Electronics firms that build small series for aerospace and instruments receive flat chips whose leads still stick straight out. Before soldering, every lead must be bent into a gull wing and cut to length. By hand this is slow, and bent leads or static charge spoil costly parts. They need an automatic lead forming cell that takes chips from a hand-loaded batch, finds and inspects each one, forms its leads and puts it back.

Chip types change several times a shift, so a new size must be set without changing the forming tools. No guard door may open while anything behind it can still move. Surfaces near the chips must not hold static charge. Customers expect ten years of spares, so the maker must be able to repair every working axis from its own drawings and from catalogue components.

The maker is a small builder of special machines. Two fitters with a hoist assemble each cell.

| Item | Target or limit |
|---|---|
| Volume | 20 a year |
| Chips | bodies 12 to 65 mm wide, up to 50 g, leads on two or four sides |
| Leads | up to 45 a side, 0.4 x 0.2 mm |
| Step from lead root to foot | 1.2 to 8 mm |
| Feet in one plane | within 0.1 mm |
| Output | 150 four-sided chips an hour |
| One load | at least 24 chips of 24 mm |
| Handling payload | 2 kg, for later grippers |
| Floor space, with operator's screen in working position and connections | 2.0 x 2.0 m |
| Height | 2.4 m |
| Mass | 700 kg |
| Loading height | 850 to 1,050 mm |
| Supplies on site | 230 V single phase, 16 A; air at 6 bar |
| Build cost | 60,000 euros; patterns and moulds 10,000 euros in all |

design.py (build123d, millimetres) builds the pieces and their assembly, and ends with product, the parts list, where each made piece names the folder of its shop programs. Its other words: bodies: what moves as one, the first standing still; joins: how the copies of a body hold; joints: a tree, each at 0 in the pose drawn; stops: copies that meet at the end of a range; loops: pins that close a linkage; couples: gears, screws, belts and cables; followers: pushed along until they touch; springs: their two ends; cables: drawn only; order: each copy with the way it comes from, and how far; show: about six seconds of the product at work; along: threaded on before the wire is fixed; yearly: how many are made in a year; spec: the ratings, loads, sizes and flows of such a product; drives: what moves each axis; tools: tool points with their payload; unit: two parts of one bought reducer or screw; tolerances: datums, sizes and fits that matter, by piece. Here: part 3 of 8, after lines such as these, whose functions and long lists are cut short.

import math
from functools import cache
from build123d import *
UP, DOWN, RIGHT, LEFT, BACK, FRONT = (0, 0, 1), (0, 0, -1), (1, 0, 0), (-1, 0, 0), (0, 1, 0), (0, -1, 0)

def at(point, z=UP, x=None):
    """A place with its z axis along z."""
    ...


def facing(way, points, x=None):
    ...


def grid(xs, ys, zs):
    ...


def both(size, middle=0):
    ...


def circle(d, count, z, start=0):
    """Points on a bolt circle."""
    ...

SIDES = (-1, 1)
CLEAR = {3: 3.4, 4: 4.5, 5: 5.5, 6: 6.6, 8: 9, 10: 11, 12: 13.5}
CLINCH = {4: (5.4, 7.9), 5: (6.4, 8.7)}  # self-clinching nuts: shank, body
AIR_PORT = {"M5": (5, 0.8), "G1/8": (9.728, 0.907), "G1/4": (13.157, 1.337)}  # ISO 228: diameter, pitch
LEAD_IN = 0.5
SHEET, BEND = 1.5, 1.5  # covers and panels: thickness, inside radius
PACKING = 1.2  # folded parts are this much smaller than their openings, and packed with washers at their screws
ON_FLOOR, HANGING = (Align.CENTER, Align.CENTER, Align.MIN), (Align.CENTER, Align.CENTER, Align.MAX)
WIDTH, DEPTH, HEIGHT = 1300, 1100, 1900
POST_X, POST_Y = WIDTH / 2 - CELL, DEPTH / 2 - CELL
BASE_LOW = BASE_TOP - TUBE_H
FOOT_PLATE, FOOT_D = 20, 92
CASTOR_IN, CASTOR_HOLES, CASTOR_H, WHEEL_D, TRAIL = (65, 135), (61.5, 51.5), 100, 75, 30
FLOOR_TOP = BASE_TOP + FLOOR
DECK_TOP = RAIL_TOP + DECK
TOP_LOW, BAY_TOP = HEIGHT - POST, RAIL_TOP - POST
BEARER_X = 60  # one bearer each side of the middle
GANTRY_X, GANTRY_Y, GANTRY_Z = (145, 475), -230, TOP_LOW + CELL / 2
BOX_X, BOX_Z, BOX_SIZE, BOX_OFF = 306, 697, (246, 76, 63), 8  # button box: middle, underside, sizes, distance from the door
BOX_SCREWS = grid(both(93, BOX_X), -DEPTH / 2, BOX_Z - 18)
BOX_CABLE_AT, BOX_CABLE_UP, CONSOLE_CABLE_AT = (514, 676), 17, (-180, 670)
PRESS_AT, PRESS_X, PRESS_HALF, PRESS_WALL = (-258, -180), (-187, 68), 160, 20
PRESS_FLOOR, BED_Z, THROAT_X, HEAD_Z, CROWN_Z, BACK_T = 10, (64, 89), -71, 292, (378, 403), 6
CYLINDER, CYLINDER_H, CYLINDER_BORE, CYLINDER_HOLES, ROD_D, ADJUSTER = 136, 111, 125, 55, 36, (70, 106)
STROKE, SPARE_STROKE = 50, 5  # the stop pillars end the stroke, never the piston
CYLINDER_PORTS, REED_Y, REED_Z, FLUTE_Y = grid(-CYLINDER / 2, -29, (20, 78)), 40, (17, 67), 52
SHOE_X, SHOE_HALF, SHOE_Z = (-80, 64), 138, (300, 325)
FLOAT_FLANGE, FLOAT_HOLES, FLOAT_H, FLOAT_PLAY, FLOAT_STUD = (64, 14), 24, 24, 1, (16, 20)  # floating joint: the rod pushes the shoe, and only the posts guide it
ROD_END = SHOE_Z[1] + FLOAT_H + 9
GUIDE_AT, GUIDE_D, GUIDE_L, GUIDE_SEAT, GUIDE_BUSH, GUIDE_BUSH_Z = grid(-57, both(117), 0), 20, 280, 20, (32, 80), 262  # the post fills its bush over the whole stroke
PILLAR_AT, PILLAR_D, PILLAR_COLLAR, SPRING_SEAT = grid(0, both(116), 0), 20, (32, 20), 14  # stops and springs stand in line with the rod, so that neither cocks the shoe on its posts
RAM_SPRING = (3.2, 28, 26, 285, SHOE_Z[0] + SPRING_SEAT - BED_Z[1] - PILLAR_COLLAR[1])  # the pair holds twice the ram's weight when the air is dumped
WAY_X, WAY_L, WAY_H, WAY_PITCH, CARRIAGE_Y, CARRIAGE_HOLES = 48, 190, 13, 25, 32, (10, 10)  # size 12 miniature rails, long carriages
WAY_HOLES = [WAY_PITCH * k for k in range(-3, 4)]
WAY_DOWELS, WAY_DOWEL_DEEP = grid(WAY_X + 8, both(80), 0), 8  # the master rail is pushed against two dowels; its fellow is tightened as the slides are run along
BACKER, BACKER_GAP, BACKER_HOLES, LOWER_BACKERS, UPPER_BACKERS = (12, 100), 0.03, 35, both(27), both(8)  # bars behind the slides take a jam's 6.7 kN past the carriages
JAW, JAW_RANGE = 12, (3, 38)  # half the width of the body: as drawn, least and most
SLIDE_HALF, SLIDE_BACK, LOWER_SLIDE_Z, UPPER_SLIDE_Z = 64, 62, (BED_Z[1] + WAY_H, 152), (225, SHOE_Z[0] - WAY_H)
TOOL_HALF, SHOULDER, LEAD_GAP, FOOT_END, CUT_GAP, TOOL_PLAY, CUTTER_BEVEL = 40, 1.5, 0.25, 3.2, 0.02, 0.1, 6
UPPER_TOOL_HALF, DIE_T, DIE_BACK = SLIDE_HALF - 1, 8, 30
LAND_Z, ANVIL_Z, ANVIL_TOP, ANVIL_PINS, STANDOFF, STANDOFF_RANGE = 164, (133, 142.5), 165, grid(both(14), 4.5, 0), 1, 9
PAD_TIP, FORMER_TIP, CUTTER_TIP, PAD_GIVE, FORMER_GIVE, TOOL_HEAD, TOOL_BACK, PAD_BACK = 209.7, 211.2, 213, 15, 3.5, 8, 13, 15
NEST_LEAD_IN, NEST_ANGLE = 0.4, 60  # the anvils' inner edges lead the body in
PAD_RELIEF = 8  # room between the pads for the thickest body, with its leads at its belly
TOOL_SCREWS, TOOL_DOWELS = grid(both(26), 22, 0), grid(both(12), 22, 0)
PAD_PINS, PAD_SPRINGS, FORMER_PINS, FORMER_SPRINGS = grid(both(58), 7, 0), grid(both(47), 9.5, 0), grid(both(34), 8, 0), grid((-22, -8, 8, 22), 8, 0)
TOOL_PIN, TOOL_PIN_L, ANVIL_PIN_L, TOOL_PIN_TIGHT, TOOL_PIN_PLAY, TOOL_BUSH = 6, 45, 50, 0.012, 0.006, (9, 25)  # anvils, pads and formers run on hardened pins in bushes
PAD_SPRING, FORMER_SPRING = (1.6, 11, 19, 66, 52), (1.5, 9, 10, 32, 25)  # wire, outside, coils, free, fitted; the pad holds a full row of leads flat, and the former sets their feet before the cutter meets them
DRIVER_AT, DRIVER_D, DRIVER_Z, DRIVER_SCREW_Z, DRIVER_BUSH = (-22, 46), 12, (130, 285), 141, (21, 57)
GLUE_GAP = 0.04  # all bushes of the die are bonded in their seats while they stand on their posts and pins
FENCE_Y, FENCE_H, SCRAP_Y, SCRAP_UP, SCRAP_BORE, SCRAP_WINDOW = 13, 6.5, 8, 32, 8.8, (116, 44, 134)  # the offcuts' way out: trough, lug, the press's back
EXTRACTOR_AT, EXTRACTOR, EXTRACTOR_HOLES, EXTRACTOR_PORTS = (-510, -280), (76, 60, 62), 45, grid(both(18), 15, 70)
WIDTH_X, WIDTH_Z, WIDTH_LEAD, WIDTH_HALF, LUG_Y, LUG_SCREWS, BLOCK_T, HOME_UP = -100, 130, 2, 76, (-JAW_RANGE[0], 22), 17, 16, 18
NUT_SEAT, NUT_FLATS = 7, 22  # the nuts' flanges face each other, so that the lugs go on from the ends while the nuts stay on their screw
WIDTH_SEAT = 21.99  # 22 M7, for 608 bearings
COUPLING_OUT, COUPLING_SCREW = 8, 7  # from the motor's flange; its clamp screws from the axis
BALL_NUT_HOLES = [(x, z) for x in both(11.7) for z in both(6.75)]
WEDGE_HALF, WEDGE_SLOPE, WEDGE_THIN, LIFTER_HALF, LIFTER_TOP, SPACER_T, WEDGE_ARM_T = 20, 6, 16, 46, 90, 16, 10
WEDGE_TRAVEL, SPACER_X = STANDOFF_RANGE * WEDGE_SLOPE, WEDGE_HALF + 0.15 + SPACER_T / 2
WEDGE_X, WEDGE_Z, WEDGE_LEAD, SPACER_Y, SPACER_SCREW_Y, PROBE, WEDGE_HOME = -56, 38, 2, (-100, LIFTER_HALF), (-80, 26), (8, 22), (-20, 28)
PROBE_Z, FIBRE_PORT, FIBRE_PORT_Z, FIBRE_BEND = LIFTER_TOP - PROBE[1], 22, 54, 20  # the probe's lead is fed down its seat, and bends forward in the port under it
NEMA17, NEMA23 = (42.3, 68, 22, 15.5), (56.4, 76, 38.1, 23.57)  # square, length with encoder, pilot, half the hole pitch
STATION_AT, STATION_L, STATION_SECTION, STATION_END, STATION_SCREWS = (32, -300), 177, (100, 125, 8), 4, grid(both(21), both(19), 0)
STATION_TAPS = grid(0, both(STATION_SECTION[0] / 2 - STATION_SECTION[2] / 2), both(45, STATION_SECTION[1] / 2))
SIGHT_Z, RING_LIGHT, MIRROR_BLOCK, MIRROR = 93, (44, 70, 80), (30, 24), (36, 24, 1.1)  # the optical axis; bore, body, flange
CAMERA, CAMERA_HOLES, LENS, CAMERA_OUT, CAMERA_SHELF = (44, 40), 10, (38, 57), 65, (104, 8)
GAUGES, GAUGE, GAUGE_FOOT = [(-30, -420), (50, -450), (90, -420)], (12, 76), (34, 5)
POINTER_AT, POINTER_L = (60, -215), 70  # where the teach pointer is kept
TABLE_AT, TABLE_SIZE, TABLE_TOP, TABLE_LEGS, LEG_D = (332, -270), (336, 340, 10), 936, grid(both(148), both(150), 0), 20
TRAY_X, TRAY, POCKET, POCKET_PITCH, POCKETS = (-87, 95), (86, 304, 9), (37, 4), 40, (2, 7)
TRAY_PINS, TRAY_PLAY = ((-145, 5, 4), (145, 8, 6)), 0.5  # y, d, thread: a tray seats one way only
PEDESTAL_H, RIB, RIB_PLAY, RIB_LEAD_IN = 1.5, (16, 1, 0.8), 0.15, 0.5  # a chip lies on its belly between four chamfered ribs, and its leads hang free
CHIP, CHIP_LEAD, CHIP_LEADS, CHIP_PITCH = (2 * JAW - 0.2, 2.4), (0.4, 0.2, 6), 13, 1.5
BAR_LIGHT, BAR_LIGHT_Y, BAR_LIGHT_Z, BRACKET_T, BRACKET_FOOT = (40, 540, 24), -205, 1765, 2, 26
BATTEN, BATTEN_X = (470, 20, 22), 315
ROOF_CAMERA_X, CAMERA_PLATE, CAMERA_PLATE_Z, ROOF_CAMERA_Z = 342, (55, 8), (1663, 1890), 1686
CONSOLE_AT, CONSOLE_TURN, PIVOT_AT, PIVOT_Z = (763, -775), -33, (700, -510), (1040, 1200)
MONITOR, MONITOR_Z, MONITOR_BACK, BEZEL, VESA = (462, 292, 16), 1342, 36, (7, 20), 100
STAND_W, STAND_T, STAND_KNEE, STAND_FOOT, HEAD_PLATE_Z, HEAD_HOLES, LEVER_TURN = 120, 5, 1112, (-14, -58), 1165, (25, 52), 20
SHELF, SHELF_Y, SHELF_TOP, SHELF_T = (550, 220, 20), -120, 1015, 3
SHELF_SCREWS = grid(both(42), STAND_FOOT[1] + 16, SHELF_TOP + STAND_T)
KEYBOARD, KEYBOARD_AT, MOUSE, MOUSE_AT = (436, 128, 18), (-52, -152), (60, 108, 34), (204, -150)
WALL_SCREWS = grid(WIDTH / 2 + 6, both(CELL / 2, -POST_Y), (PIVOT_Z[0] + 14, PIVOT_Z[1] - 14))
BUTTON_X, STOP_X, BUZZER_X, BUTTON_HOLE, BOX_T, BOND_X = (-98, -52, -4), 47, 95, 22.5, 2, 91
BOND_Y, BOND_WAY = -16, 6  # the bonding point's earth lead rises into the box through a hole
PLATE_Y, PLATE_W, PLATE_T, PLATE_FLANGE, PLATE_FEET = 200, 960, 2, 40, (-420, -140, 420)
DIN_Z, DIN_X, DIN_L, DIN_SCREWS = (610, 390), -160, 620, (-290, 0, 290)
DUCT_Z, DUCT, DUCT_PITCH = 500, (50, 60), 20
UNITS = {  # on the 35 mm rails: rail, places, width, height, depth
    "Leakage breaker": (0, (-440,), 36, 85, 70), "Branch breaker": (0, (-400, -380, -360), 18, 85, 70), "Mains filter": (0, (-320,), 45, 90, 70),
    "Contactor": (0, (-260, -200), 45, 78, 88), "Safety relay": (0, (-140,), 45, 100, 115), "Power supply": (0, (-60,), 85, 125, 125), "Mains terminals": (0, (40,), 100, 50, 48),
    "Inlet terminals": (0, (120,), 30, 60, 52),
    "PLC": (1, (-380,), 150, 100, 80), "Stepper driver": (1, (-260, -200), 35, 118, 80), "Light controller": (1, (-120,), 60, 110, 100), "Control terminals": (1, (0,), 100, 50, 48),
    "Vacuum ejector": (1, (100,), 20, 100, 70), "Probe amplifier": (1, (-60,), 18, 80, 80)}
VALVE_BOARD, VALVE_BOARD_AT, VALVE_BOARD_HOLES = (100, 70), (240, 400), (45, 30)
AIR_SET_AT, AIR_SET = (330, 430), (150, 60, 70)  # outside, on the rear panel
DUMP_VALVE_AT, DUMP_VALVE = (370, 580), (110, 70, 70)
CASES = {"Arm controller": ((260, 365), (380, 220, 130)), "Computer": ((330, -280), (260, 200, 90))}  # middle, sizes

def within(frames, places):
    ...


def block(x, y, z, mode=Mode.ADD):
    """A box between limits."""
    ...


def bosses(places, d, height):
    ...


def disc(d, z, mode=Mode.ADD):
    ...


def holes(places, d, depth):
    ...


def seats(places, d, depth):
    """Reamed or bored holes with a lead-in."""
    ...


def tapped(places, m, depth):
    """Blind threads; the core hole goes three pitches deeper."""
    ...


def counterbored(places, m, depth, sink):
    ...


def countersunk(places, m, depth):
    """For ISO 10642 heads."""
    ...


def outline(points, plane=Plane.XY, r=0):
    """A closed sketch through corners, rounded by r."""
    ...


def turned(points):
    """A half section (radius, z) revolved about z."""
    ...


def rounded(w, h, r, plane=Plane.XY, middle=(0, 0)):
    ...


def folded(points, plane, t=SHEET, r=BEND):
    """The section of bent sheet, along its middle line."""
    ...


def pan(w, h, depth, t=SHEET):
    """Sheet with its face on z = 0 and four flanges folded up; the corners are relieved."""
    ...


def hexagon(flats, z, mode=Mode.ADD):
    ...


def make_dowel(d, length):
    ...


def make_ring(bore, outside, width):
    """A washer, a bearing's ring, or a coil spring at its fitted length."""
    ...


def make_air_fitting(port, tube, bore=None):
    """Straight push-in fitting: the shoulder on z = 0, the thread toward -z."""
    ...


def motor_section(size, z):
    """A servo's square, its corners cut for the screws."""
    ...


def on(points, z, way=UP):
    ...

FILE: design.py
# Press: ram
@cache
def make_cylinder_body():
    d, height = ADJUSTER
    with BuildPart() as body:
        extrude(rounded(CYLINDER, CYLINDER, 8), CYLINDER_H)
        with PolarLocations(CYLINDER / 2, 4):
            with GridLocations(0, 2 * REED_Y, 1, 2):  # grooves for the switches
                Box(10, 6, CYLINDER_H, align=ON_FLOOR, mode=Mode.SUBTRACT)
            with GridLocations(0, 2 * FLUTE_Y, 1, 2):
                Cylinder(2, CYLINDER_H, align=ON_FLOOR, mode=Mode.SUBTRACT)
        disc(50, (-4, 0))
        turned([(0, CYLINDER_H), (d / 2, CYLINDER_H), (d / 2, CYLINDER_H + height - 3), (d / 2 - 3, CYLINDER_H + height), (0, CYLINDER_H + height)])
        disc(CYLINDER_BORE, (17, CYLINDER_H - 17), Mode.SUBTRACT)
        disc(ROD_D + 0.06, (-4, CYLINDER_H + height - 10), Mode.SUBTRACT)
        counterbored(facing(UP, grid(both(CYLINDER_HOLES), both(CYLINDER_HOLES), CYLINDER_H)), 10, CYLINDER_H, 11)
        holes(facing(LEFT, CYLINDER_PORTS), AIR_PORT["G1/4"][0], 10)
    return body.part


@cache
def make_cylinder_rod():
    end, r, piston = ROD_END - CROWN_Z[1], ROD_D / 2, CYLINDER_BORE / 2 - 0.05
    with BuildPart() as rod:
        turned([(0, end), (r - LEAD_IN, end), (r, end + LEAD_IN), (r, 17 + STROKE + SPARE_STROKE), (piston, 17 + STROKE + SPARE_STROKE), (piston, CYLINDER_H - 17), (r, CYLINDER_H - 17), (r, CYLINDER_H + 80), (0, CYLINDER_H + 80)])
        holes([at((0, 0, end), DOWN)], FLOAT_STUD[0], FLOAT_STUD[1] + 8)
    return rod.part


@cache
def make_floating_housing():
    """It stands on the shoe at z = 0, and the stud's head floats in it."""
    w, t = FLOAT_FLANGE
    with BuildPart() as housing:
        extrude(rounded(w, w, 6), t)
        turned([(0, t), (25, t), (25, FLOAT_H - 1), (24, FLOAT_H), (0, FLOAT_H)])
        disc(34 + 2 * FLOAT_PLAY, (6, 18.1), Mode.SUBTRACT)
        disc(18 + 2 * FLOAT_PLAY, (18, FLOAT_H), Mode.SUBTRACT)
        holes(FLOAT_TAPS, 6, t)
    return housing.part


@cache
def make_floating_stud():
    (m, length), shoulder = FLOAT_STUD, ROD_END - SHOE_Z[1]
    with BuildPart() as stud:  # its head's ball seats are drawn flat
        turned([(0, 6), (17, 6), (17, 18), (9, 18), (9, shoulder), (m / 2, shoulder), (m / 2, shoulder + length - 1), (m / 2 - 1, shoulder + length), (0, shoulder + length)])
        hexagon(27, (FLOAT_H + 2, shoulder))
    return stud.part


@cache
def make_flow_control():
    """A push-in fitting with a needle toward -x; it throttles the air that leaves the cylinder."""
    with BuildPart() as fitting:
        add(make_air_fitting("G1/4", 8))
        bosses([at((-5, 0, 10), LEFT)], 6, 8)
        bosses([at((-13, 0, 10), LEFT)], 9, 4)
    return fitting.part


@cache
def make_reed_switch():
    with BuildPart() as switch:
        block((0, 5), both(3), (0, 26))
    return switch.part


@cache
def make_upper_shoe():
    low, top = SHOE_Z
    with BuildPart() as shoe:
        block(SHOE_X, both(SHOE_HALF), SHOE_Z)
        counterbored(within(Pos(0, 0, low), FLOAT_TAPS), 6, top - low, 7)
        seats(on(GUIDE_AT, low, DOWN), GUIDE_BUSH[0] + GLUE_GAP, top - low)
        holes(on(PILLAR_AT, low, DOWN), RAM_SPRING[1] + 0.5, SPRING_SEAT)
        tapped(facing(DOWN, grid(both(WAY_X), WAY_HOLES, low)), 3, 8)
        holes(on(WAY_DOWELS, low, DOWN), 4, WAY_DOWEL_DEEP)
        tapped(facing(DOWN, grid(UPPER_BACKERS, both(BACKER_HOLES), low)), 4, 14)
        with BuildSketch(Plane.XY.offset(low)) as slots:  # the driver pins pass through at the end of the stroke
            with Locations(*[(s * DRIVER_AT[0], s * (DRIVER_AT[1] + sum(JAW_RANGE) / 2)) for s in SIDES]):
                SlotCenterToCenter(JAW_RANGE[1] - JAW_RANGE[0], DRIVER_D + 4, 90)
        extrude(slots.sketch, top - low, mode=Mode.SUBTRACT)
    return shoe.part


@cache
def make_guide_post():
    with BuildPart() as post:
        add(make_dowel(GUIDE_D + 0.03, GUIDE_L))
        holes([at((0, 0, 0), DOWN)], 8, 16)
    return post.part


@cache
def make_guide_bush():
    """Its lower end is z = 0, and its collar bears under the shoe. The balls recirculate, so no cage runs out of it."""
    bore, r, length, shoe = GUIDE_D / 2 + 0.017, GUIDE_BUSH[0] / 2, GUIDE_BUSH[1], SHOE_Z[0] - GUIDE_BUSH_Z
    with BuildPart() as bush:  # its preloaded balls are drawn as a plain bore
        turned([(bore, 0), (r, 0), (r, shoe - 5), (r + 3, shoe - 5), (r + 3, shoe), (r, shoe), (r, length - LEAD_IN), (r - LEAD_IN, length), (bore, length)])
    return bush.part


@cache
def make_stop_pillar():
    height = SHOE_Z[0] + SPRING_SEAT - STROKE - BED_Z[1]
    with BuildPart() as pillar:
        disc(PILLAR_D, (0, height))
        chamfer(pillar.edges().filter_by(GeomType.CIRCLE), LEAD_IN)
        tapped([at((0, 0, 0), DOWN)], 8, 16)
    return pillar.part


@cache
def make_pillar_collar():
    """It seats the ram spring, and ends the lower slide's travel before the slide reaches the spring."""
    bore, r, height, c = PILLAR_D / 2 + 0.05, PILLAR_COLLAR[0] / 2, PILLAR_COLLAR[1], LEAD_IN
    with BuildPart() as collar:
        turned([(bore + c, 0), (r - c, 0), (r, c), (r, height - c), (r - c, height), (bore, height), (bore, c)])
    return collar.part


@cache
def make_die_rail():
    """It runs along y."""
    with BuildPart() as way:
        half = [(6, 0), (6, 4.2), (5, 5.2), (5, 5.8), (6, 6.8), (6, 8)]
        extrude(outline(half + [(-x, z) for x, z in half[::-1]], Plane.XZ), WAY_L / 2, both=True)
        holes(facing(UP, grid(0, WAY_HOLES, 8)), 3.5, 8)
        holes(facing(UP, grid(0, WAY_HOLES, 8)), 6, 4.5)
    return way.part


@cache
def make_die_carriage():
    with BuildPart() as carriage:
        half = [(0, 8.3), (6.05, 8.3), (6.05, 6.78), (5.05, 5.78), (5.05, 5.22), (6.05, 4.22), (6.05, 3), (13.5, 3), (13.5, WAY_H)]
        extrude(outline(half[1:] + [(-x, z) for x, z in half[:0:-1]], Plane.XZ), 22.7, both=True)
        holes(facing(UP, grid(both(CARRIAGE_HOLES[0]), both(CARRIAGE_HOLES[1]), WAY_H)), 3, 3.5)
    return carriage.part


@cache
def make_backing_bar():
    """It runs along y, and is ground to suit its carriages: a slide that tips under load lands on it."""
    w, length = BACKER
    with BuildPart() as bar:
        block(both(w / 2), both(length / 2), (0, WAY_H - BACKER_GAP))
        counterbored(facing(UP, grid(0, both(BACKER_HOLES), WAY_H - BACKER_GAP)), 4, WAY_H, WAY_H - BACKER_GAP - 8)
    return bar.part


# Press: die halves
def tool_bar(section, half):
    extrude(outline(section, Plane.YZ), half, both=True)


def bush_seats(places, depth):
    """A seat for a tool's bush, and room for its pin beyond."""
    seats(places, TOOL_BUSH[0] + GLUE_GAP, TOOL_BUSH[1])
    holes(places, TOOL_PIN + 1, depth)


@cache
def make_tool_pin(length):
    return make_dowel(TOOL_PIN + TOOL_PIN_TIGHT, length)


@cache
def make_tool_bush():
    d, length = TOOL_BUSH
    with BuildPart() as bush:
        add(make_ring(TOOL_PIN + TOOL_PIN_TIGHT + TOOL_PIN_PLAY, d, length))
        chamfer(bush.edges().filter_by(GeomType.CIRCLE), 0.3)
    return bush.part


@cache
def make_lower_slide():
    low, top = LOWER_SLIDE_Z
    with BuildPart() as slide:
        block(both(SLIDE_HALF), (-SHOULDER, SLIDE_BACK), LOWER_SLIDE_Z)
        extrude(rounded(2 * TOOL_HALF + 10, 24, 4.5, Plane.XY.offset(top)), ANVIL_Z[0] - top, mode=Mode.SUBTRACT)
        bush_seats(on(ANVIL_PINS, ANVIL_Z[0]), ANVIL_Z[0] - low)
        counterbored(on(CARRIAGE_SCREWS, top), 3, top - low, top - low - 13)
        tapped(on(TOOL_SCREWS, top), 4, 12)
        holes(on(TOOL_DOWELS, top), 4, 9)
        seats(on([DRIVER_AT], top), DRIVER_D, top - DRIVER_Z[0])
        holes([at((DRIVER_AT[0], SLIDE_BACK, DRIVER_SCREW_Z), BACK)], 5, SLIDE_BACK - DRIVER_AT[1])
        for side in SIDES:
            tapped(facing((side, 0, 0), grid(side * SLIDE_HALF, sum(LUG_Y) / 2, both(LUG_SCREWS, WIDTH_Z))), 5, 12)
    return slide.part


@cache
def make_forming_anvil():
    (low, top), nest = ANVIL_Z, ANVIL_TOP - NEST_LEAD_IN * math.tan(math.radians(NEST_ANGLE))
    with BuildPart() as anvil:  # the leads bend over its outer edge, which is stoned to R0.3 and drawn sharp
        tool_bar([(-SHOULDER, low), (9.5, low), (9.5, top), (SHOULDER, top), (SHOULDER, ANVIL_TOP), (NEST_LEAD_IN, ANVIL_TOP), (0, nest), (0, ANVIL_TOP - 5), (-SHOULDER, ANVIL_TOP - 5)], TOOL_HALF)
        holes(on(ANVIL_PINS, low, DOWN), TOOL_PIN, 7)
    return anvil.part


@cache
def make_bottom_cutter():
    """It is as long as its slide, and so covers the anvil's pocket."""
    low, inner = LOWER_SLIDE_Z[1], SHOULDER + TOOL_PLAY
    with BuildPart() as die:  # its land sets the feet and the land's outer edge shears them
        tool_bar([(inner, low), (DIE_BACK, low), (DIE_BACK, low + DIE_T), (FOOT_END, low + DIE_T), (FOOT_END, LAND_Z), (inner, LAND_Z)], SLIDE_HALF - TOOL_PLAY)
        holes(on(TOOL_SCREWS, low + DIE_T), CLEAR[4], DIE_T)
        holes(on(TOOL_DOWELS, low + DIE_T), 4.01, DIE_T)
    return die.part


@cache
def make_scrap_fence():
    """With the land it makes a trough for the offcuts. The top cutter shuts the trough at the foot of each stroke, and it is sucked out through the nut lug."""
    with BuildPart() as fence:
        block(both(SLIDE_HALF - TOOL_PLAY), (FENCE_Y, DIE_BACK), (0, FENCE_H))
        counterbored(on(TOOL_SCREWS, FENCE_H), 4, FENCE_H, 4.4)
    return fence.part


@cache
def make_upper_slide():
    low, top = UPPER_SLIDE_Z
    seat, room = low + TOOL_HEAD, PAD_BACK + 2
    with BuildPart() as slide:
        block(both(SLIDE_HALF), (SHOULDER + TOOL_PLAY, SLIDE_BACK - 1), UPPER_SLIDE_Z)
        block(both(SLIDE_HALF), (0, room), (low, seat + FORMER_GIVE), Mode.SUBTRACT)
        for side in SIDES:
            extrude(rounded(40, 2 * room, 3.5, Plane.XY.offset(low), (side * (TOOL_HALF + 20.5), 0)), TOOL_HEAD + PAD_GIVE, mode=Mode.SUBTRACT)
        holes(on(PAD_SPRINGS, seat, DOWN), PAD_SPRING[1] + 0.5, PAD_SPRING[4])
        holes(on(FORMER_SPRINGS, seat, DOWN), FORMER_SPRING[1] + 0.5, FORMER_SPRING[4])
        for pins, give in ((PAD_PINS, PAD_GIVE), (FORMER_PINS, FORMER_GIVE)):
            bush_seats(on(pins, seat + give, DOWN), top - seat - give)
        counterbored(on(CARRIAGE_SCREWS, low, DOWN), 3, top - low, top - low - 13)
        tapped(on(TOOL_SCREWS, low, DOWN), 4, 10)
        holes(on(TOOL_DOWELS, low, DOWN), 4, 9)
        seats(on([DRIVER_AT], low, DOWN), DRIVER_BUSH[0] + GLUE_GAP, DRIVER_BUSH[1])
        holes(on([DRIVER_AT], top), DRIVER_D + 4, top - low)
    return slide.part


@cache
def make_driver_bush():
    """It holds the upper slide over the lower one without play. The balls recirculate, and the pin fills it over the whole stroke."""
    d, length = DRIVER_BUSH
    with BuildPart() as bush:  # its preloaded balls are drawn as a plain bore
        disc(d, (0, length))
        chamfer(bush.edges().filter_by(GeomType.CIRCLE), LEAD_IN)
        Hole(DRIVER_D / 2 + 0.009)
    return bush.part


@cache
def make_pressure_pad():
    low = UPPER_SLIDE_Z[0]
    with BuildPart() as pad:
        tool_bar([(0, PAD_TIP), (SHOULDER, PAD_TIP), (SHOULDER, low + TOOL_HEAD), (-SHOULDER, low + TOOL_HEAD), (-SHOULDER, PAD_TIP + PAD_RELIEF), (0, PAD_TIP + PAD_RELIEF)], UPPER_TOOL_HALF)
        for side in SIDES:
            block((side * (TOOL_HALF + 1.5), side * UPPER_TOOL_HALF), (SHOULDER, PAD_BACK), (low, low + TOOL_HEAD))
        holes(on(PAD_PINS, low + TOOL_HEAD), TOOL_PIN, TOOL_HEAD)
    return pad.part


@cache
def make_top_former():
    low, inner, outer = UPPER_SLIDE_Z[0], SHOULDER + LEAD_GAP, FOOT_END - TOOL_PLAY
    with BuildPart() as former:  # its inner edge wipes the leads down; it is stoned to R0.3 and drawn sharp
        tool_bar([(inner, FORMER_TIP), (outer, FORMER_TIP), (outer, low), (TOOL_BACK, low), (TOOL_BACK, low + TOOL_HEAD), (inner, low + TOOL_HEAD)], TOOL_HALF)
        holes(on(FORMER_PINS, low + TOOL_HEAD), TOOL_PIN, TOOL_HEAD)
    return former.part


@cache
def make_top_cutter():
    top, edge = UPPER_SLIDE_Z[0], FOOT_END + CUT_GAP
    with BuildPart() as cutter:  # bevelled behind its edge, and dowelled; at try-out its face is ground until a foil of the gap drags evenly along the land
        tool_bar([(edge, CUTTER_TIP), (edge + 4, CUTTER_TIP + 4 * math.tan(math.radians(CUTTER_BEVEL))), (edge + 4, top - 8), (32, top - 8), (32, top), (edge, top)], UPPER_TOOL_HALF)
        counterbored(on(TOOL_SCREWS, top - 8, DOWN), 4, 8, 4.4)
        holes(on(TOOL_DOWELS, top), 4.01, 8)
    return cutter.part


@cache
def make_coil(spring):
    wire, outside, _, _, fitted = spring
    return make_ring(outside - 2 * wire, outside, fitted)


# Press: width and standoff drives
@cache
def make_stepper(motor):
    """Its flange seats on z = 0 and the shaft points to +z."""
    size, length, pilot, pitch = motor
    with BuildPart() as case:
        extrude(rounded(size, size, 4), -5)
        extrude(motor_section(size, -5), 5 - length)
        block(both(8), (-size / 2 - 6, -size / 2), (4 - length, 16 - length))  # keyed socket
        disc(pilot, (0, 1.6))
        disc(8.1, (10 - length, 1.6), Mode.SUBTRACT)
        disc(0.55 * size + 0.6, (25 - length, -9), Mode.SUBTRACT)
        holes(facing(UP, grid(both(pitch), both(pitch), 0)), *((3, 4.5) if motor == NEMA17 else (5.1, 5)))
    return case.part


@cache
def make_stepper_rotor(motor, shaft):
    size, length, _, _ = motor
    with BuildPart() as rotor:
        turned([(0, 11 - length), (4, 11 - length), (4, 25.2 - length), (0.275 * size, 25.2 - length), (0.275 * size, -9.2), (4, -9.2), (4, shaft - LEAD_IN), (4 - LEAD_IN, shaft), (0, shaft)])
    return rotor.part


@cache
def make_width_screw():
    with BuildPart() as screw:
        turned([(0, -WIDTH_HALF - 8), (4, -WIDTH_HALF - 8), (4, -WIDTH_HALF), (5, -WIDTH_HALF), (5, WIDTH_HALF), (4, WIDTH_HALF), (4, PRESS_HALF - 25), (0, PRESS_HALF - 25)])
    return screw.part


@cache
def make_width_nut():
    """Its flange seats on z = 0."""
    with BuildPart() as nut:
        turned([(5.03, -23), (8.5, -23), (9, -22.5), (9, 0), (17.5, 0), (17.5, 5), (5.03, 5)])
        block(both(20), both(NUT_FLATS / 2), (-23, 5), Mode.INTERSECT)
        holes(on(BALL_NUT_HOLES, 5), 4, 5)
    return nut.part


@cache
def make_nut_lug():
    """The screw's axis is y. Turned over it serves the front jaw, so it has a way for the offcuts at top and bottom."""
    face, reach = LUG_Y[1], -SLIDE_HALF - WIDTH_X
    with BuildPart() as lug:
        block((-20, reach), LUG_Y, both(SCRAP_UP + 8))
        holes(SCRAP_PORTS, SCRAP_BORE, reach + 20)
        holes(SCRAP_PORTS, AIR_PORT["G1/8"][0], 10)
        block((-20, reach), (LUG_Y[0], NUT_SEAT), both(NUT_FLATS / 2 + 0.5), Mode.SUBTRACT)
        seats([at((0, NUT_SEAT, 0), FRONT)], 18.02, face - NUT_SEAT)
        holes(facing(BACK, [(x, face, z) for x, z in BALL_NUT_HOLES]), CLEAR[4], face - NUT_SEAT)
        counterbored(facing(LEFT, grid(-20, sum(LUG_Y) / 2, both(LUG_SCREWS))), 5, reach + 20, reach + 10)
    return lug.part


@cache
def make_bearing_block():
    """The screw's axis is y, and the inner face lies on y = 0."""
    with BuildPart() as housing:
        block(both(22), (0, BLOCK_T), (BED_Z[1] - WIDTH_Z, HOME_UP + 9))
        seats([at((0, 0, 0), FRONT)], WIDTH_SEAT, 7)
        holes([at((0, 0, 0), FRONT)], 17, BLOCK_T)
        holes([at((0, 0, HOME_UP), FRONT)], 8, BLOCK_T)
        tapped(facing(DOWN, grid(both(14), BLOCK_T / 2, BED_Z[1] - WIDTH_Z)), 6, 14)
    return housing.part


@cache
def make_coupling():
    with BuildPart() as coupling:
        turned([(4, 0), (10, 0), (10, 10), (9, 10), (9, 20), (10, 20), (10, 30), (4, 30)])
        holes(facing(BACK, grid(-COUPLING_SCREW, 10, (5, 25))), 4.5, 7)  # the heads of its clamp screws
    return coupling.part


@cache
def make_wedge():
    """y = 0 is its thick end."""
    length = 2 * LIFTER_HALF + WEDGE_TRAVEL
    with BuildPart() as wedge:
        tool_bar([(-length, 0), (0, 0), (0, WEDGE_THIN + length / WEDGE_SLOPE), (-length, WEDGE_THIN)], WEDGE_HALF - 0.04)
        tapped(facing(BACK, grid(both(10), 0, WEDGE_Z - PRESS_FLOOR - 6)), 5, 13)
    return wedge.part


@cache
def make_wedge_arm():
    height = WEDGE_Z - PRESS_FLOOR
    with BuildPart() as arm:
        block((WEDGE_X - 16, WEDGE_HALF), (0, WEDGE_ARM_T), (4, height + 14))
        counterbored(facing(BACK, grid(both(10), WEDGE_ARM_T, height - 6)), 5, WEDGE_ARM_T, 5.5)
        holes([at((WEDGE_X, WEDGE_ARM_T, height), BACK)], 10.4, WEDGE_ARM_T)
        holes(within(at((WEDGE_X, WEDGE_ARM_T, height), BACK), facing(UP, circle(16, 4, 0))), 3, WEDGE_ARM_T)
    return arm.part


@cache
def make_wedge_nut():
    with BuildPart() as nut:
        turned([(4.03, -11.5), (5.1, -11.5), (5.1, 0), (11, 0), (11, 3.5), (4.03, 3.5)])
        holes(facing(UP, circle(16, 4, 3.5)), 3.5, 3.5)
    return nut.part


@cache
def make_screw_bush():
    c = LEAD_IN
    with BuildPart() as bush:
        turned([(4.03, c - PRESS_WALL), (4.03 + c, -PRESS_WALL), (8.015 - c, -PRESS_WALL), (8.015, c - PRESS_WALL), (8.015, 0), (18, 0), (18, 1.5), (17, 2.5), (4.03, 2.5)])
    return bush.part


@cache
def make_lifter():
    low, d, length = PRESS_FLOOR + WEDGE_THIN, *PROBE
    with BuildPart() as lifter:
        extrude(rounded(2 * WEDGE_HALF - 0.08, 2 * LIFTER_HALF - 0.08, 8, Plane.XY.offset(low)), LIFTER_TOP - low)
        extrude(outline([(-LIFTER_HALF, low), (LIFTER_HALF, low), (LIFTER_HALF, low + 2 * LIFTER_HALF / WEDGE_SLOPE)], Plane.YZ), WEDGE_HALF, both=True, mode=Mode.SUBTRACT)
        seats([Pos(0, 0, LIFTER_TOP)], d + 0.04, length)
        holes([Pos(0, 0, PROBE_Z)], d - 2, PROBE_Z - FIBRE_PORT_Z)
        holes([at((0, -LIFTER_HALF, FIBRE_PORT_Z), FRONT)], FIBRE_PORT, LIFTER_HALF + d)
        holes([at((WEDGE_HALF, 0, PROBE_Z + length / 2), RIGHT)], 4, WEDGE_HALF)
    return lifter.part


@cache
def make_standoff_probe():
    """Its body's top is z = 0; the tip looks at the underside of the chip without touching it."""
    (d, length), tip = PROBE, ANVIL_TOP - LIFTER_TOP - 4.5
    with BuildPart() as probe:
        turned([(0, -length), (d / 2, -length), (d / 2, 0), (1, 0), (1, tip), (0, tip)])
    return probe.part


@cache
def make_scrap_extractor():
    """It stands on z = 0; its cup comes off toward -y, and is emptied into the bin."""
    w, depth, h = EXTRACTOR
    with BuildPart() as unit:
        block(both(EXTRACTOR_HOLES + 7), (0, depth), (0, 3))
        extrude(rounded(w, depth, 4, middle=(0, depth / 2)), h)
        bosses([at((0, 0, h / 2 + 1), FRONT)], 56, 60)
        bosses(on(EXTRACTOR_PORTS, h), 13, EXTRACTOR_PORTS[0][2] - h)
        holes(facing(UP, EXTRACTOR_PORTS), 8, 12)
        holes(EXTRACTOR_SCREWS, CLEAR[5], 3)
    return unit.part


# Inspection station
@cache
def make_station_housing():
    """A length of tube, standing on z = 0."""
    w, h, wall = STATION_SECTION
    with BuildPart() as tube:
        extrude(rounded(w, h, 1, Plane.YZ, (0, h / 2)), STATION_L / 2, both=True)
        block(both(STATION_L), both(w / 2 - wall), (wall, h - wall), Mode.SUBTRACT)
        holes([Pos(0, 0, h)], RING_LIGHT[1] + 0.4, wall)
        holes(facing(UP, circle(RING_LIGHT[2] + 6, 2, h)), 3, wall)
        holes(on(STATION_SCREWS, wall), CLEAR[6], wall)
        counterbored(facing(DOWN, grid(both(8), 0, 0)), 4, wall, 4.4)
        for side in SIDES:
            tapped(facing((side, 0, 0), [(side * STATION_L / 2, y, z) for _, y, z in STATION_TAPS]), 4, 8)
    return tube.part


def station_end():
    w, h, _ = STATION_SECTION
    extrude(rounded(w, h - 1, 1, middle=(0, (h + 1) / 2)), STATION_END)
    holes(facing(UP, [(y, z, STATION_END) for _, y, z in STATION_TAPS]), CLEAR[4] + 0.3, STATION_END)


@cache
def make_station_lid():
    with BuildPart() as plate:
        station_end()
    return plate.part


@cache
def make_station_camera_end():
    with BuildPart() as plate:
        station_end()
        holes([Pos(0, SIGHT_Z, STATION_END)], LENS[0], STATION_END)
        holes(facing(UP, grid(both(14), SHELF_MIDDLE, STATION_END)), CLEAR[4] + 0.3, STATION_END)
    return plate.part


@cache
def make_camera_shelf():
    length, t = CAMERA_SHELF
    with BuildPart() as shelf:
        block((-length, 0), both(CAMERA[0] / 2), both(t / 2))
        tapped(facing(RIGHT, grid(0, both(14), 0)), 4, 10)
        holes(facing(UP, grid(-CAMERA_OUT - CAMERA[1] / 2, both(CAMERA_HOLES), t / 2)), CLEAR[3], t)
    return shelf.part


@cache
def make_mirror_block():
    """It stands on z = 0; its top slopes at 45 degrees toward the camera."""
    length, width = MIRROR_BLOCK
    middle = SIGHT_Z - STATION_SECTION[2] - MIRROR[2] * math.sqrt(2)
    with BuildPart() as stand:
        extrude(outline([(-length / 2, 0), (length / 2, 0), (length / 2, middle + length / 2), (length / 2 - 1, middle + length / 2), (-length / 2, middle - length / 2 + 1)], Plane.XZ), width / 2, both=True)
        tapped(facing(DOWN, grid(both(8), 0, 0)), 4, 10)
    return stand.part


@cache
def make_mirror():
    with BuildPart() as glass:
        Box(*MIRROR, align=ON_FLOOR)
    return glass.part


@cache
def make_ring_light():
    bore, body, flange = (d / 2 for d in RING_LIGHT)
    with BuildPart() as ring:
        turned([(bore, -12), (body, -12), (body, 0), (flange, 0), (flange, 2), (body - 3, 2), (bore, -5)])
        extrude(rounded(2 * flange + 14, 9, 4), 2)
        disc(2 * body - 6, (0, 2), Mode.SUBTRACT)
        holes(facing(UP, circle(2 * flange + 6, 2, 2)), CLEAR[3], 2)
    return ring.part


@cache
def make_camera():
    """C-mount on z = 0, looking toward -z; its foot faces -y."""
    size, length = CAMERA
    with BuildPart() as camera:
        extrude(rounded(size, size, 3), length)
        holes([at((0, 0, 0), DOWN)], 25.4, 5)
        holes(CAMERA_FOOT, 3, 5)
        block(both(8), both(7), (length - 8, length), Mode.SUBTRACT)  # keyed socket
    return camera.part

@cache
def make_camera_lens():
    r, length = LENS[0] / 2, LENS[1]
    with BuildPart() as lens:
        turned([(0, 4), (12.7, 4), (12.7, 0), (r - 3, 0), (r - 3, -8), (r, -9), (r, -20), (r - 2, -21), (r - 2, -27), (r, -28), (r, -42), (r - 1.5, -43), (r - 1.5, -length), (r - 4, -length), (r - 6, 4 - length), (0, 2 - length)])
    return lens.part


@cache
def make_gauge_post():
    d, height = GAUGE
    with BuildPart() as post:  # the arm is taught on the hole in its tip, with the pointer in place of the cup
        turned([(0, 0), (d / 2, 0), (d / 2, height - 1), (d / 2 - 1, height), (0, height)])
        tapped([at((0, 0, 0), DOWN)], 6, 12)
        holes([Pos(0, 0, height)], 2, 2)
    return post.part


@cache
def make_teach_pointer():
    """Screwed into the nozzle block, it reaches the gauge posts while the tool passes over station and trays."""
    with BuildPart() as pointer:
        turned([(0, -4.5), (2.5, -4.5), (2.5, 0), (5.5, 0), (5.5, 8), (3, 12), (3, POINTER_L - 8), (0.5, POINTER_L), (0, POINTER_L)])
    return pointer.part


@cache
def make_gauge_foot():
    d, height = GAUGE_FOOT
    with BuildPart() as foot:
        turned([(CLEAR[6] / 2, 0), (d / 2, 0), (d / 2, height - 2), (d / 2 - 2, height), (CLEAR[6] / 2, height)])
    return foot.part


# Tray table
@cache
def make_tray_table():
    w, h, t = TABLE_SIZE
    with BuildPart() as table:
        extrude(rounded(w, h, 6), t)
        countersunk(on(TABLE_LEGS, t), 6, t)
        for y, _, m in TRAY_PINS:
            holes(facing(UP, grid(TRAY_X, y, t)), m, t)
        holes(facing(UP, grid(TRAY_X, 0, t)), 12, t)
    return table.part


@cache
def make_table_leg():
    height = TABLE_TOP - TABLE_SIZE[2] - DECK_TOP
    with BuildPart() as leg:
        disc(LEG_D, (0, height))
        chamfer(leg.edges().filter_by(GeomType.CIRCLE), LEAD_IN)
        tapped([at((0, 0, 0), DOWN), Pos(0, 0, height)], 6, 16)
    return leg.part


@cache
def make_chip_tray():
    w, h, t = TRAY
    floor, inside = t - POCKET[1], CHIP[0] / 2 + RIB_PLAY
    with BuildPart() as tray:
        extrude(rounded(w, h, 4), t)
        with BuildSketch(Plane.XY.offset(t)) as pockets:
            with GridLocations(POCKET_PITCH, POCKET_PITCH, *POCKETS):
                RectangleRounded(POCKET[0], POCKET[0], 3.5)
        extrude(pockets.sketch, -POCKET[1], mode=Mode.SUBTRACT)
        with Locations((0, 0, floor)):
            with GridLocations(POCKET_PITCH, POCKET_PITCH, *POCKETS):
                Box(2 * (inside + RIB[1]), 2 * (inside + RIB[1]), PEDESTAL_H, align=ON_FLOOR)
                with Locations(*[Rot(0, 0, turn) * Pos(0, inside + RIB[1] / 2, PEDESTAL_H) for turn in range(0, 360, 90)]):
                    Box(*RIB, align=ON_FLOOR)
        with BuildSketch(Plane.XY.offset(floor + PEDESTAL_H + RIB[2])) as mouths:
            with GridLocations(POCKET_PITCH, POCKET_PITCH, *POCKETS):
                Rectangle(2 * (inside + RIB_LEAD_IN), 2 * (inside + RIB_LEAD_IN))
        extrude(mouths.sketch, -RIB_LEAD_IN, taper=45, mode=Mode.SUBTRACT)
        for y, d, _ in TRAY_PINS:  # the roof camera finds the chips within this play
            holes([Pos(0, y, t)], d + TRAY_PLAY, t)
    return tray.part


@cache
def make_chip():
    """A ceramic quad flat pack whose leads are still straight."""
    (body, t), (w, thick, reach) = CHIP, CHIP_LEAD
    with BuildPart() as chip:
        Box(body, body, t, align=ON_FLOOR)
        for turn in (0, 90):
            with Locations(Pos(0, 0, t / 2) * Rot(0, 0, turn)):
                with GridLocations(CHIP_PITCH, 0, CHIP_LEADS, 1):
                    Box(w, body + 2 * reach, thick)
    return chip.part


# Under the roof
@cache
def make_bar_light():
    w, length, h = BAR_LIGHT
    with BuildPart() as light:
        extrude(rounded(w, h, 2, Plane.XZ, (0, h / 2)), length / 2, both=True)
        block(both(w / 2 - 4), both(length / 2 - 6), (0, 1), Mode.SUBTRACT)  # diffuser
        holes(BAR_LIGHT_TAPS, 4, 8)
    return light.part


@cache
def make_light_bracket():
    """Its foot lies under the rail at z = 0, and its leg against the light's end at y = 0."""
    drop, t = TOP_LOW - BAR_LIGHT_Z, BRACKET_T
    with BuildPart() as bracket:
        extrude(folded([(t / 2, -drop), (t / 2, -t / 2), (-BRACKET_FOOT, -t / 2)], Plane.YZ, t, t), BAR_LIGHT[0] / 2, both=True)
        holes([Pos(0, 10 - BRACKET_FOOT, 0)], CLEAR[5], t)
        with BuildSketch(Plane.XZ) as slots:  # the light's height is set in these
            with Locations(*[(x, BAR_LIGHT[2] / 2 - drop + 7) for x in both(10)]):
                SlotCenterToCenter(16, CLEAR[4], 90)
        extrude(slots.sketch, -t, mode=Mode.SUBTRACT)
    return bracket.part


@cache
def make_batten():
    """Its back is z = 0."""
    length, w, h = BATTEN
    with BuildPart() as batten:
        block(both(length / 2), both(w / 2), (0, 2))
        extrude(rounded(w, h, 8, Plane.YZ, (0, h / 2)), length / 2 - 22, both=True)
        holes(facing(UP, grid(both(length / 2 - 10), 0, 2)), CLEAR[5], 2)
    return batten.part


@cache
def make_camera_plate():
    """y is the height in the cabinet."""
    w, t = CAMERA_PLATE
    with BuildPart() as plate:
        block(both(w / 2), CAMERA_PLATE_Z, (0, t))
        holes(facing(UP, grid(both(16), GANTRY_Z, t)), CLEAR[5], t)
        holes(facing(UP, grid(both(CAMERA_HOLES), ROOF_CAMERA_Z + CAMERA[1] / 2, t)), CLEAR[3], t)
    return plate.part


@cache
def make_scrap_bin():
    with BuildPart() as tray:
        pan(98, 120, 68, 1)
    return tray.part


# Console
@cache
def make_console_wall_plate():
    """The pivot is z; its back lies toward -x."""
    back, (low, top) = WIDTH / 2 - PIVOT_AT[0], PIVOT_Z
    with BuildPart() as plate:
        extrude(rounded(70, top - low, 8, Plane.YZ.offset(back), (0, (low + top) / 2)), 6)
        for z in ((low + 28, low + 44), (top - 58, top - 42)):
            disc(40, z)
            block((back + 6, 0), both(20), z)
        disc(16, (low + 44, top - 58))
        holes(facing(RIGHT, [(back + 6, y - PIVOT_AT[1], z) for _, y, z in WALL_SCREWS]), CLEAR[6], 6)
    return plate.part


@cache
def make_console_arm():
    """Drawn where it stands: the knuckle on the pivot, a gas-sprung beam, and the head behind the stand."""
    low, top = PIVOT_Z[0] + 44.1, PIVOT_Z[1] - 58.1
    head = (CONSOLE * Pos(0, MONITOR_BACK + STAND_T + 34, 0)).position
    reach, turn = math.hypot(head.X - PIVOT_AT[0], head.Y - PIVOT_AT[1]), math.degrees(math.atan2(head.Y - PIVOT_AT[1], head.X - PIVOT_AT[0]))
    beam, middle = Plane(Pos(*PIVOT_AT) * Rot(0, 0, turn) * Plane.XZ.location), (low + top) / 2
    with BuildPart() as arm:
        with Locations(PIVOT_AT):
            disc(44, (low, top))
        extrude(outline([(0, low + 2), (40, low + 2), (reach, HEAD_PLATE_Z - 22), (reach, HEAD_PLATE_Z + 22), (reach - 30, HEAD_PLATE_Z + 22), (40, top - 2), (0, top - 2)], beam), 17, both=True)
        for side in SIDES:  # the gap between the beam's two links, and the heads of their pivots
            extrude(outline([(44, middle - 4), (reach - 30, HEAD_PLATE_Z - 4), (reach - 30, HEAD_PLATE_Z + 4), (44, middle + 4)], beam.offset(17 * side)), 3, both=True, mode=Mode.SUBTRACT)
            bosses(within(beam.location, facing((0, 0, side), grid(32, both(14, middle), 17 * side))), 11, 2)
        bosses([Pos(head.X, head.Y, HEAD_PLATE_Z - 28)], 42, 56)
        with Locations(CONSOLE * Pos(0, MONITOR_BACK + STAND_T, HEAD_PLATE_Z)):
            block(both(36), (0, 8), (-30, HEAD_HOLES[1] + 10))
            block(both(14), (8, 20), both(18))
        holes([Pos(*PIVOT_AT, top)], 16.1, top - low)
        holes(HEAD_TAPS, 5, 8)
        holes([LEVER_TAP], 8, 16)
    return arm.part


@cache
def make_clamping_lever():
    """Its hub seats on z = 0."""
    with BuildPart() as lever:
        turned([(0, -16), (4, -16), (4, 0), (8, 0), (8, 7), (11, 8), (11, 26), (8, 30), (0, 30)])
        extrude(outline([(0, 14), (58, 30), (58, 38), (0, 26)], Plane.XZ, 3), 5, both=True)
    return lever.part


@cache
def make_console_stand():
    y, (toe, tip), t = MONITOR_BACK + STAND_T / 2, STAND_FOOT, STAND_T
    with BuildPart() as stand:
        extrude(folded([(y, MONITOR_Z + VESA / 2 + 14), (y, STAND_KNEE), (toe, SHELF_TOP + t / 2), (tip, SHELF_TOP + t / 2)], Plane.YZ, t, t), STAND_W / 2, both=True)
        holes(facing(BACK, grid(both(VESA / 2), y + t / 2, both(VESA / 2, MONITOR_Z))), CLEAR[4] + 0.5, t)  # VESA 100
        holes(facing(BACK, grid(both(HEAD_HOLES[0]), y + t / 2, HEAD_PLATE_Z + HEAD_HOLES[1])), CLEAR[5] + 0.5, t)
        holes([at((0, y + t / 2, HEAD_PLATE_Z), BACK)], CLEAR[8], t)
        holes(facing(UP, SHELF_SCREWS), CLEAR[5] + 0.5, t)
    return stand.part


@cache
def make_keyboard_shelf():
    """Its top is z = 0."""
    (w, depth, lip), t = SHELF, SHELF_T
    with BuildPart() as shelf:
        extrude(folded([(t / 2 - depth / 2, -lip), (t / 2 - depth / 2, -t / 2), (depth / 2 - t / 2, -t / 2), (depth / 2 - t / 2, -lip)], Plane.YZ, t, t), w / 2, both=True)
        holes([Pos(x, y - SHELF_Y, 0) for x, y, _ in SHELF_SCREWS], CLINCH[5][0], t)
    return shelf.part


@cache
def make_monitor():
    """Its face is y = 0."""
    (w, h, t), (edge, chin) = MONITOR, BEZEL
    with BuildPart() as monitor:
        extrude(rounded(w, h, 4, Plane.XZ), -t)
        extrude(rounded(w - 120, h - 70, 30, Plane.XZ.offset(-t)), t - MONITOR_BACK, taper=35)
        block(both(w / 2 - edge), (0, 1.5), (chin - h / 2, h / 2 - edge), Mode.SUBTRACT)
        holes(VESA_TAPS, 4, 9)
    return monitor.part


@cache
def make_monitor_screen():
    (w, h, _), (edge, chin) = MONITOR, BEZEL
    with BuildPart() as screen:
        block(both(w / 2 - edge - 1), (0.5, 1.5), (chin - h / 2 + 1, h / 2 - edge - 1))
    return screen.part


@cache
def make_keyboard():
    w, depth, h = KEYBOARD
    with BuildPart() as keyboard:
        extrude(rounded(w, depth, 6), h - 6)
        for x, columns in ((-68, 15), (108, 3), (176, 4)):
            with Locations((x, 0, h - 6)):
                with GridLocations(18.5, 19, columns, 6):
                    Box(15, 15.5, 6, align=ON_FLOOR)
    return keyboard.part


@cache
def make_mouse():
    w, length, h = MOUSE
    with BuildPart() as mouse:
        extrude(rounded(w, length, w / 2 - 2), h, taper=6)
        fillet(mouse.edges().group_by(Axis.Z)[-1], 20)
        block(both(0.5), (0, length / 2), (h - 14, h), Mode.SUBTRACT)  # between its buttons
        block(both(w / 2), both(0.5), (h - 8, h), Mode.SUBTRACT)
        bosses([at((-3, 24, h - 8), RIGHT)], 20, 6)  # wheel
    return mouse.part


@cache
def make_blanking_plug():
    """It shuts the console's cable way on the side that has no console."""
    with BuildPart() as plug:
        turned([(7, 0), (7, -9), (10, -9), (10, 0), (12.5, 0), (12.5, 2), (11, 3), (0, 3), (0, 0)])
        hexagon(8, (1, 3), Mode.SUBTRACT)
    return plug.part


# Button box
@cache
def make_button_box():
    """Its face is z = 0 and it is open toward +z."""
    w, depth, h = BOX_SIZE
    with BuildPart() as box:
        pan(w - 2 * BOX_T, depth, h - BOX_T - 3)
        holes(facing(UP, grid((*BUTTON_X, STOP_X, BUZZER_X), 0, SHEET)), BUTTON_HOLE, SHEET)  # IEC 60947-5-1
        for side in SIDES:
            holes(facing((side, 0, 0), grid(side * (w / 2 - BOX_T), both(18), h - 18)), CLINCH[4][0], SHEET)
        block((w / 2 - 2 * BOX_T, w / 2), both(10.5), (h - BOX_CABLE_UP - 10.5, h), Mode.SUBTRACT)  # clears the gland's nut
    return box.part


@cache
def make_button_box_bracket():
    (w, depth, _), t = BOX_SIZE, BOX_T
    door = depth / 2 + BOX_OFF
    with BuildPart() as bracket:
        extrude(folded([(t / 2 - w / 2, 28), (t / 2 - w / 2, t / 2), (w / 2 - t / 2, t / 2), (w / 2 - t / 2, 28)], Plane.XZ, t, t), depth / 2, both=True)
        extrude(folded([(0, t / 2), (door - t / 2, t / 2), (door - t / 2, -28)], Plane.YZ, t, t), w / 2 - 10, both=True)
        for side in SIDES:
            holes(facing((side, 0, 0), grid(side * w / 2, both(18), 18)), CLEAR[4] + 0.5, t)
        holes(facing(BACK, [(x - BOX_X, door, z - BOX_Z) for x, _, z in BOX_SCREWS]), CLINCH[5][0], t)
        holes(facing(UP, grid(both(22, BOND_X), BOND_Y, t)), CLEAR[4], t)
        holes([Pos(BOND_X, BOND_Y, t)], BOND_WAY, t)
        holes([at((w / 2, 0, BOX_CABLE_UP), RIGHT)], 12.5, t)
    return bracket.part


@cache
def make_push_button():
    """The panel's face is z = 0."""
    with BuildPart() as button:
        turned([(0, -42), (9, -42), (9, -18), (11, -18), (11, 0), (14.5, 0), (14.5, 9), (13, 11), (11.2, 11), (11.2, 7), (0, 7)])
    return button.part


@cache
def make_button_cap():
    with BuildPart() as cap:
        turned([(0, 7), (11.2, 7), (11.2, 11), (10, 13), (0, 13.5)])
    return cap.part


@cache
def make_buzzer():
    with BuildPart() as buzzer:
        add([make_push_button(), make_button_cap()])
    return buzzer.part


@cache
def make_stop_guard():
    with BuildPart() as guard:
        turned([(0, -42), (9, -42), (9, -18), (11, -18), (11, 0), (27, 0), (28.5, 36), (26.5, 36), (25, 4), (14, 4), (14, 16), (0, 16)])
        extrude(rounded(38, 60, 12, Plane.XZ, (0, 46)), 40, both=True, mode=Mode.SUBTRACT)
    return guard.part


@cache
def make_stop_mushroom():
    with BuildPart() as head:
        turned([(0, 16), (9, 16), (9, 24), (20, 26), (20, 33), (15, 37), (0, 39)])
    return head.part


@cache
def make_bonding_point():
    """It hangs under z = 0; two 4 mm sockets face -y."""
    with BuildPart() as bond:
        extrude(rounded(60, 26, 3), -34)
        holes(facing(UP, grid(both(22), 0, 0)), 4, 8)
        bosses(facing(FRONT, grid(both(10), -13, -18)), 11, 2)
        holes(facing(FRONT, grid(both(10), -15, -18)), 4.1, 16)
    return bond.part


# Electrics bay
@cache
def make_mounting_plate():
    t, low, top = PLATE_T, FLOOR_TOP + PLATE_T / 2, BAY_TOP - PACKING
    with BuildPart() as plate:
        extrude(folded([(PLATE_FLANGE, low), (t / 2, low), (t / 2, top - t / 2), (PLATE_FLANGE, top - t / 2)], Plane.YZ, t, t), PLATE_W / 2, both=True)
        holes(facing(UP, grid(PLATE_FEET, 24, FLOOR_TOP + t)) + facing(UP, grid(both(BEARER_X), 24, top)), CLEAR[5] + 1, t)
        holes(facing(FRONT, [(x, 0, z) for x, _, z in PLATE_NUTS]), CLINCH[4][0], t)
        holes(facing(FRONT, [(x, 0, z) for x, _, z in BOARD_POSTS]), 4.2, t)
    return plate.part


@cache
def make_din_rail():
    """IEC 60715 top hat rail, 35 x 7.5."""
    half = [(13.5, 0), (13.5, 6.5), (17.5, 6.5), (17.5, 7.5), (12.5, 7.5), (12.5, 1)]
    with BuildPart() as way:
        extrude(outline(half + [(-y, z) for y, z in half[::-1]], Plane.YZ), DIN_L / 2, both=True)
        holes(facing(UP, grid(DIN_SCREWS, 0, 1)), CLEAR[4], 1)
    return way.part


@cache
def make_rail_unit(name):
    """It snaps over the rail, which lies on z = 0; its terminals are in its top and bottom."""
    w, h, depth = UNITS[name][2:]
    half = [(17.5, 7.5), (17.5, 6.5), (17, 6.5), (18, 4.5), (18.7, 4.5), (18.7, 14), (20, 14), (20, 4.5), (h / 2, 4.5), (h / 2, 0.72 * depth), (0.27 * h, 0.72 * depth), (0.27 * h, depth)]
    with BuildPart() as unit:
        extrude(outline(half + [(-y, z) for y, z in half[::-1]], Plane.YZ), w / 2, both=True)
        with Locations((0, 0, 0.72 * depth)):
            with GridLocations(9, 0.8 * h, int(w // 9), 2):
                Box(5, 5, 3, align=HANGING, mode=Mode.SUBTRACT)
    return unit.part


@cache
def make_wire_duct():
    w, h = DUCT
    with BuildPart() as duct:
        block(both(DIN_L / 2), both(w / 2), (0, h))
        block(both(DIN_L), both(w / 2 - 2), (2, h), Mode.SUBTRACT)
        with Locations((0, 0, 10)):
            with GridLocations(DUCT_PITCH, 0, DIN_L // DUCT_PITCH, 1):
                Box(12, w, h, align=ON_FLOOR, mode=Mode.SUBTRACT)
        holes(facing(UP, grid(DIN_SCREWS, 0, 2)), CLEAR[4], 2)
    return duct.part


@cache
def make_valve_board():
    with BuildPart() as board:
        extrude(rounded(*VALVE_BOARD, 2), 1.6)
        holes(facing(UP, grid(both(VALVE_BOARD_HOLES[0]), both(VALVE_BOARD_HOLES[1]), 1.6)), 3.2, 1.6)
    return board.part


@cache
def make_air_set():
    """Shut-off, filter and regulator on one bracket."""
    w, h, depth = AIR_SET
    with BuildPart() as unit:
        block(both(w / 2 + 14), both(12), (0, 3))
        block(both(w / 2), both(h / 2), (3, depth))
        bosses([at((0, -h / 2, 38), FRONT)], 46, 85)  # bowl
        bosses([at((0, h / 2, 38), BACK)], 36, 45)  # knob
        bosses([Pos(0, 0, depth)], 40, 18)  # gauge
        holes(facing(UP, grid(both(w / 2 + 7), 0, 3)), CLEAR[4], 3)
    return unit.part


@cache
def make_dump_valve():
    """Two spools in series, each with its coil and switch: either one vents the press."""
    w, h, depth = DUMP_VALVE
    with BuildPart() as valve:
        block(both(w / 2 + 14), both(12), (0, 3))
        block(both(w / 2), both(h / 2), (3, depth))
        for x in both(22):
            block(both(15, x), (h / 2, h / 2 + 36), (22, 54))  # coils
        bosses([at((-20, -h / 2, 38), FRONT)], 28, 50)  # silencer
        holes(facing(UP, grid(both(w / 2 + 7), 0, 3)), CLEAR[4], 3)
    return valve.part


@cache
def make_floor_case(name):
    w, depth, h = CASES[name][1]
    with BuildPart() as case:
        block(both(w / 2 + 18), both(depth / 2), (0, 2))
        block(both(w / 2), both(depth / 2), (2, h))
        with Locations((0, 0, h)):
            with GridLocations(10, 0, 12, 1):  # vents
                Box(4, depth / 2, 3, align=HANGING, mode=Mode.SUBTRACT)
        holes(facing(UP, grid(both(w / 2 + 10), both(depth / 2 - 20), 2)), CLEAR[5], 2)
    return case.part


@cache
def make_weld_stud():
    """ISO 13918 PT, M5 x 10; its flange lies on z = 0."""
    with BuildPart() as stud:
        turned([(0, 0), (3.25, 0), (3.25, 1), (2.25, 1), (2.25, 2), (2.5, 2), (2.5, 9.5), (2, 10), (0, 10)])
    return stud.part


@cache
def make_fan():
    with BuildPart() as fan:
        extrude(rounded(120, 120, 6), 25)
        Hole(57)
        disc(44, (0, 24))
        with PolarLocations(39, 4, 45):
            Box(38, 5, 3, align=ON_FLOOR)
        with Locations(*[Rot(0, 0, 360 * k / 7) * Pos(37, 0, 14) * Rot(32, 0, 0) for k in range(7)]):
            Box(34, 24, 1.5)
        holes(FAN_TAPS, 4, 10)
    return fan.part


# Cabinet: corners, rails, walls and doors
CORNERS = [(-1, -1), (1, -1), (1, 1), (-1, 1)]
FOOT_PLATES = [at((x * POST_X, y * POST_Y, BASE_LOW - (FOOT_PLATE if x == y else 0)), (0, 0, x * y), (-x, 0, 0)) for x, y in CORNERS]
CASTORS = [at((x * (POST_X - CASTOR_IN[0]), y * (POST_Y - CASTOR_IN[1]), BASE_LOW - FOOT_PLATE), UP, (-x, 0, 0)) for x, y in CORNERS]
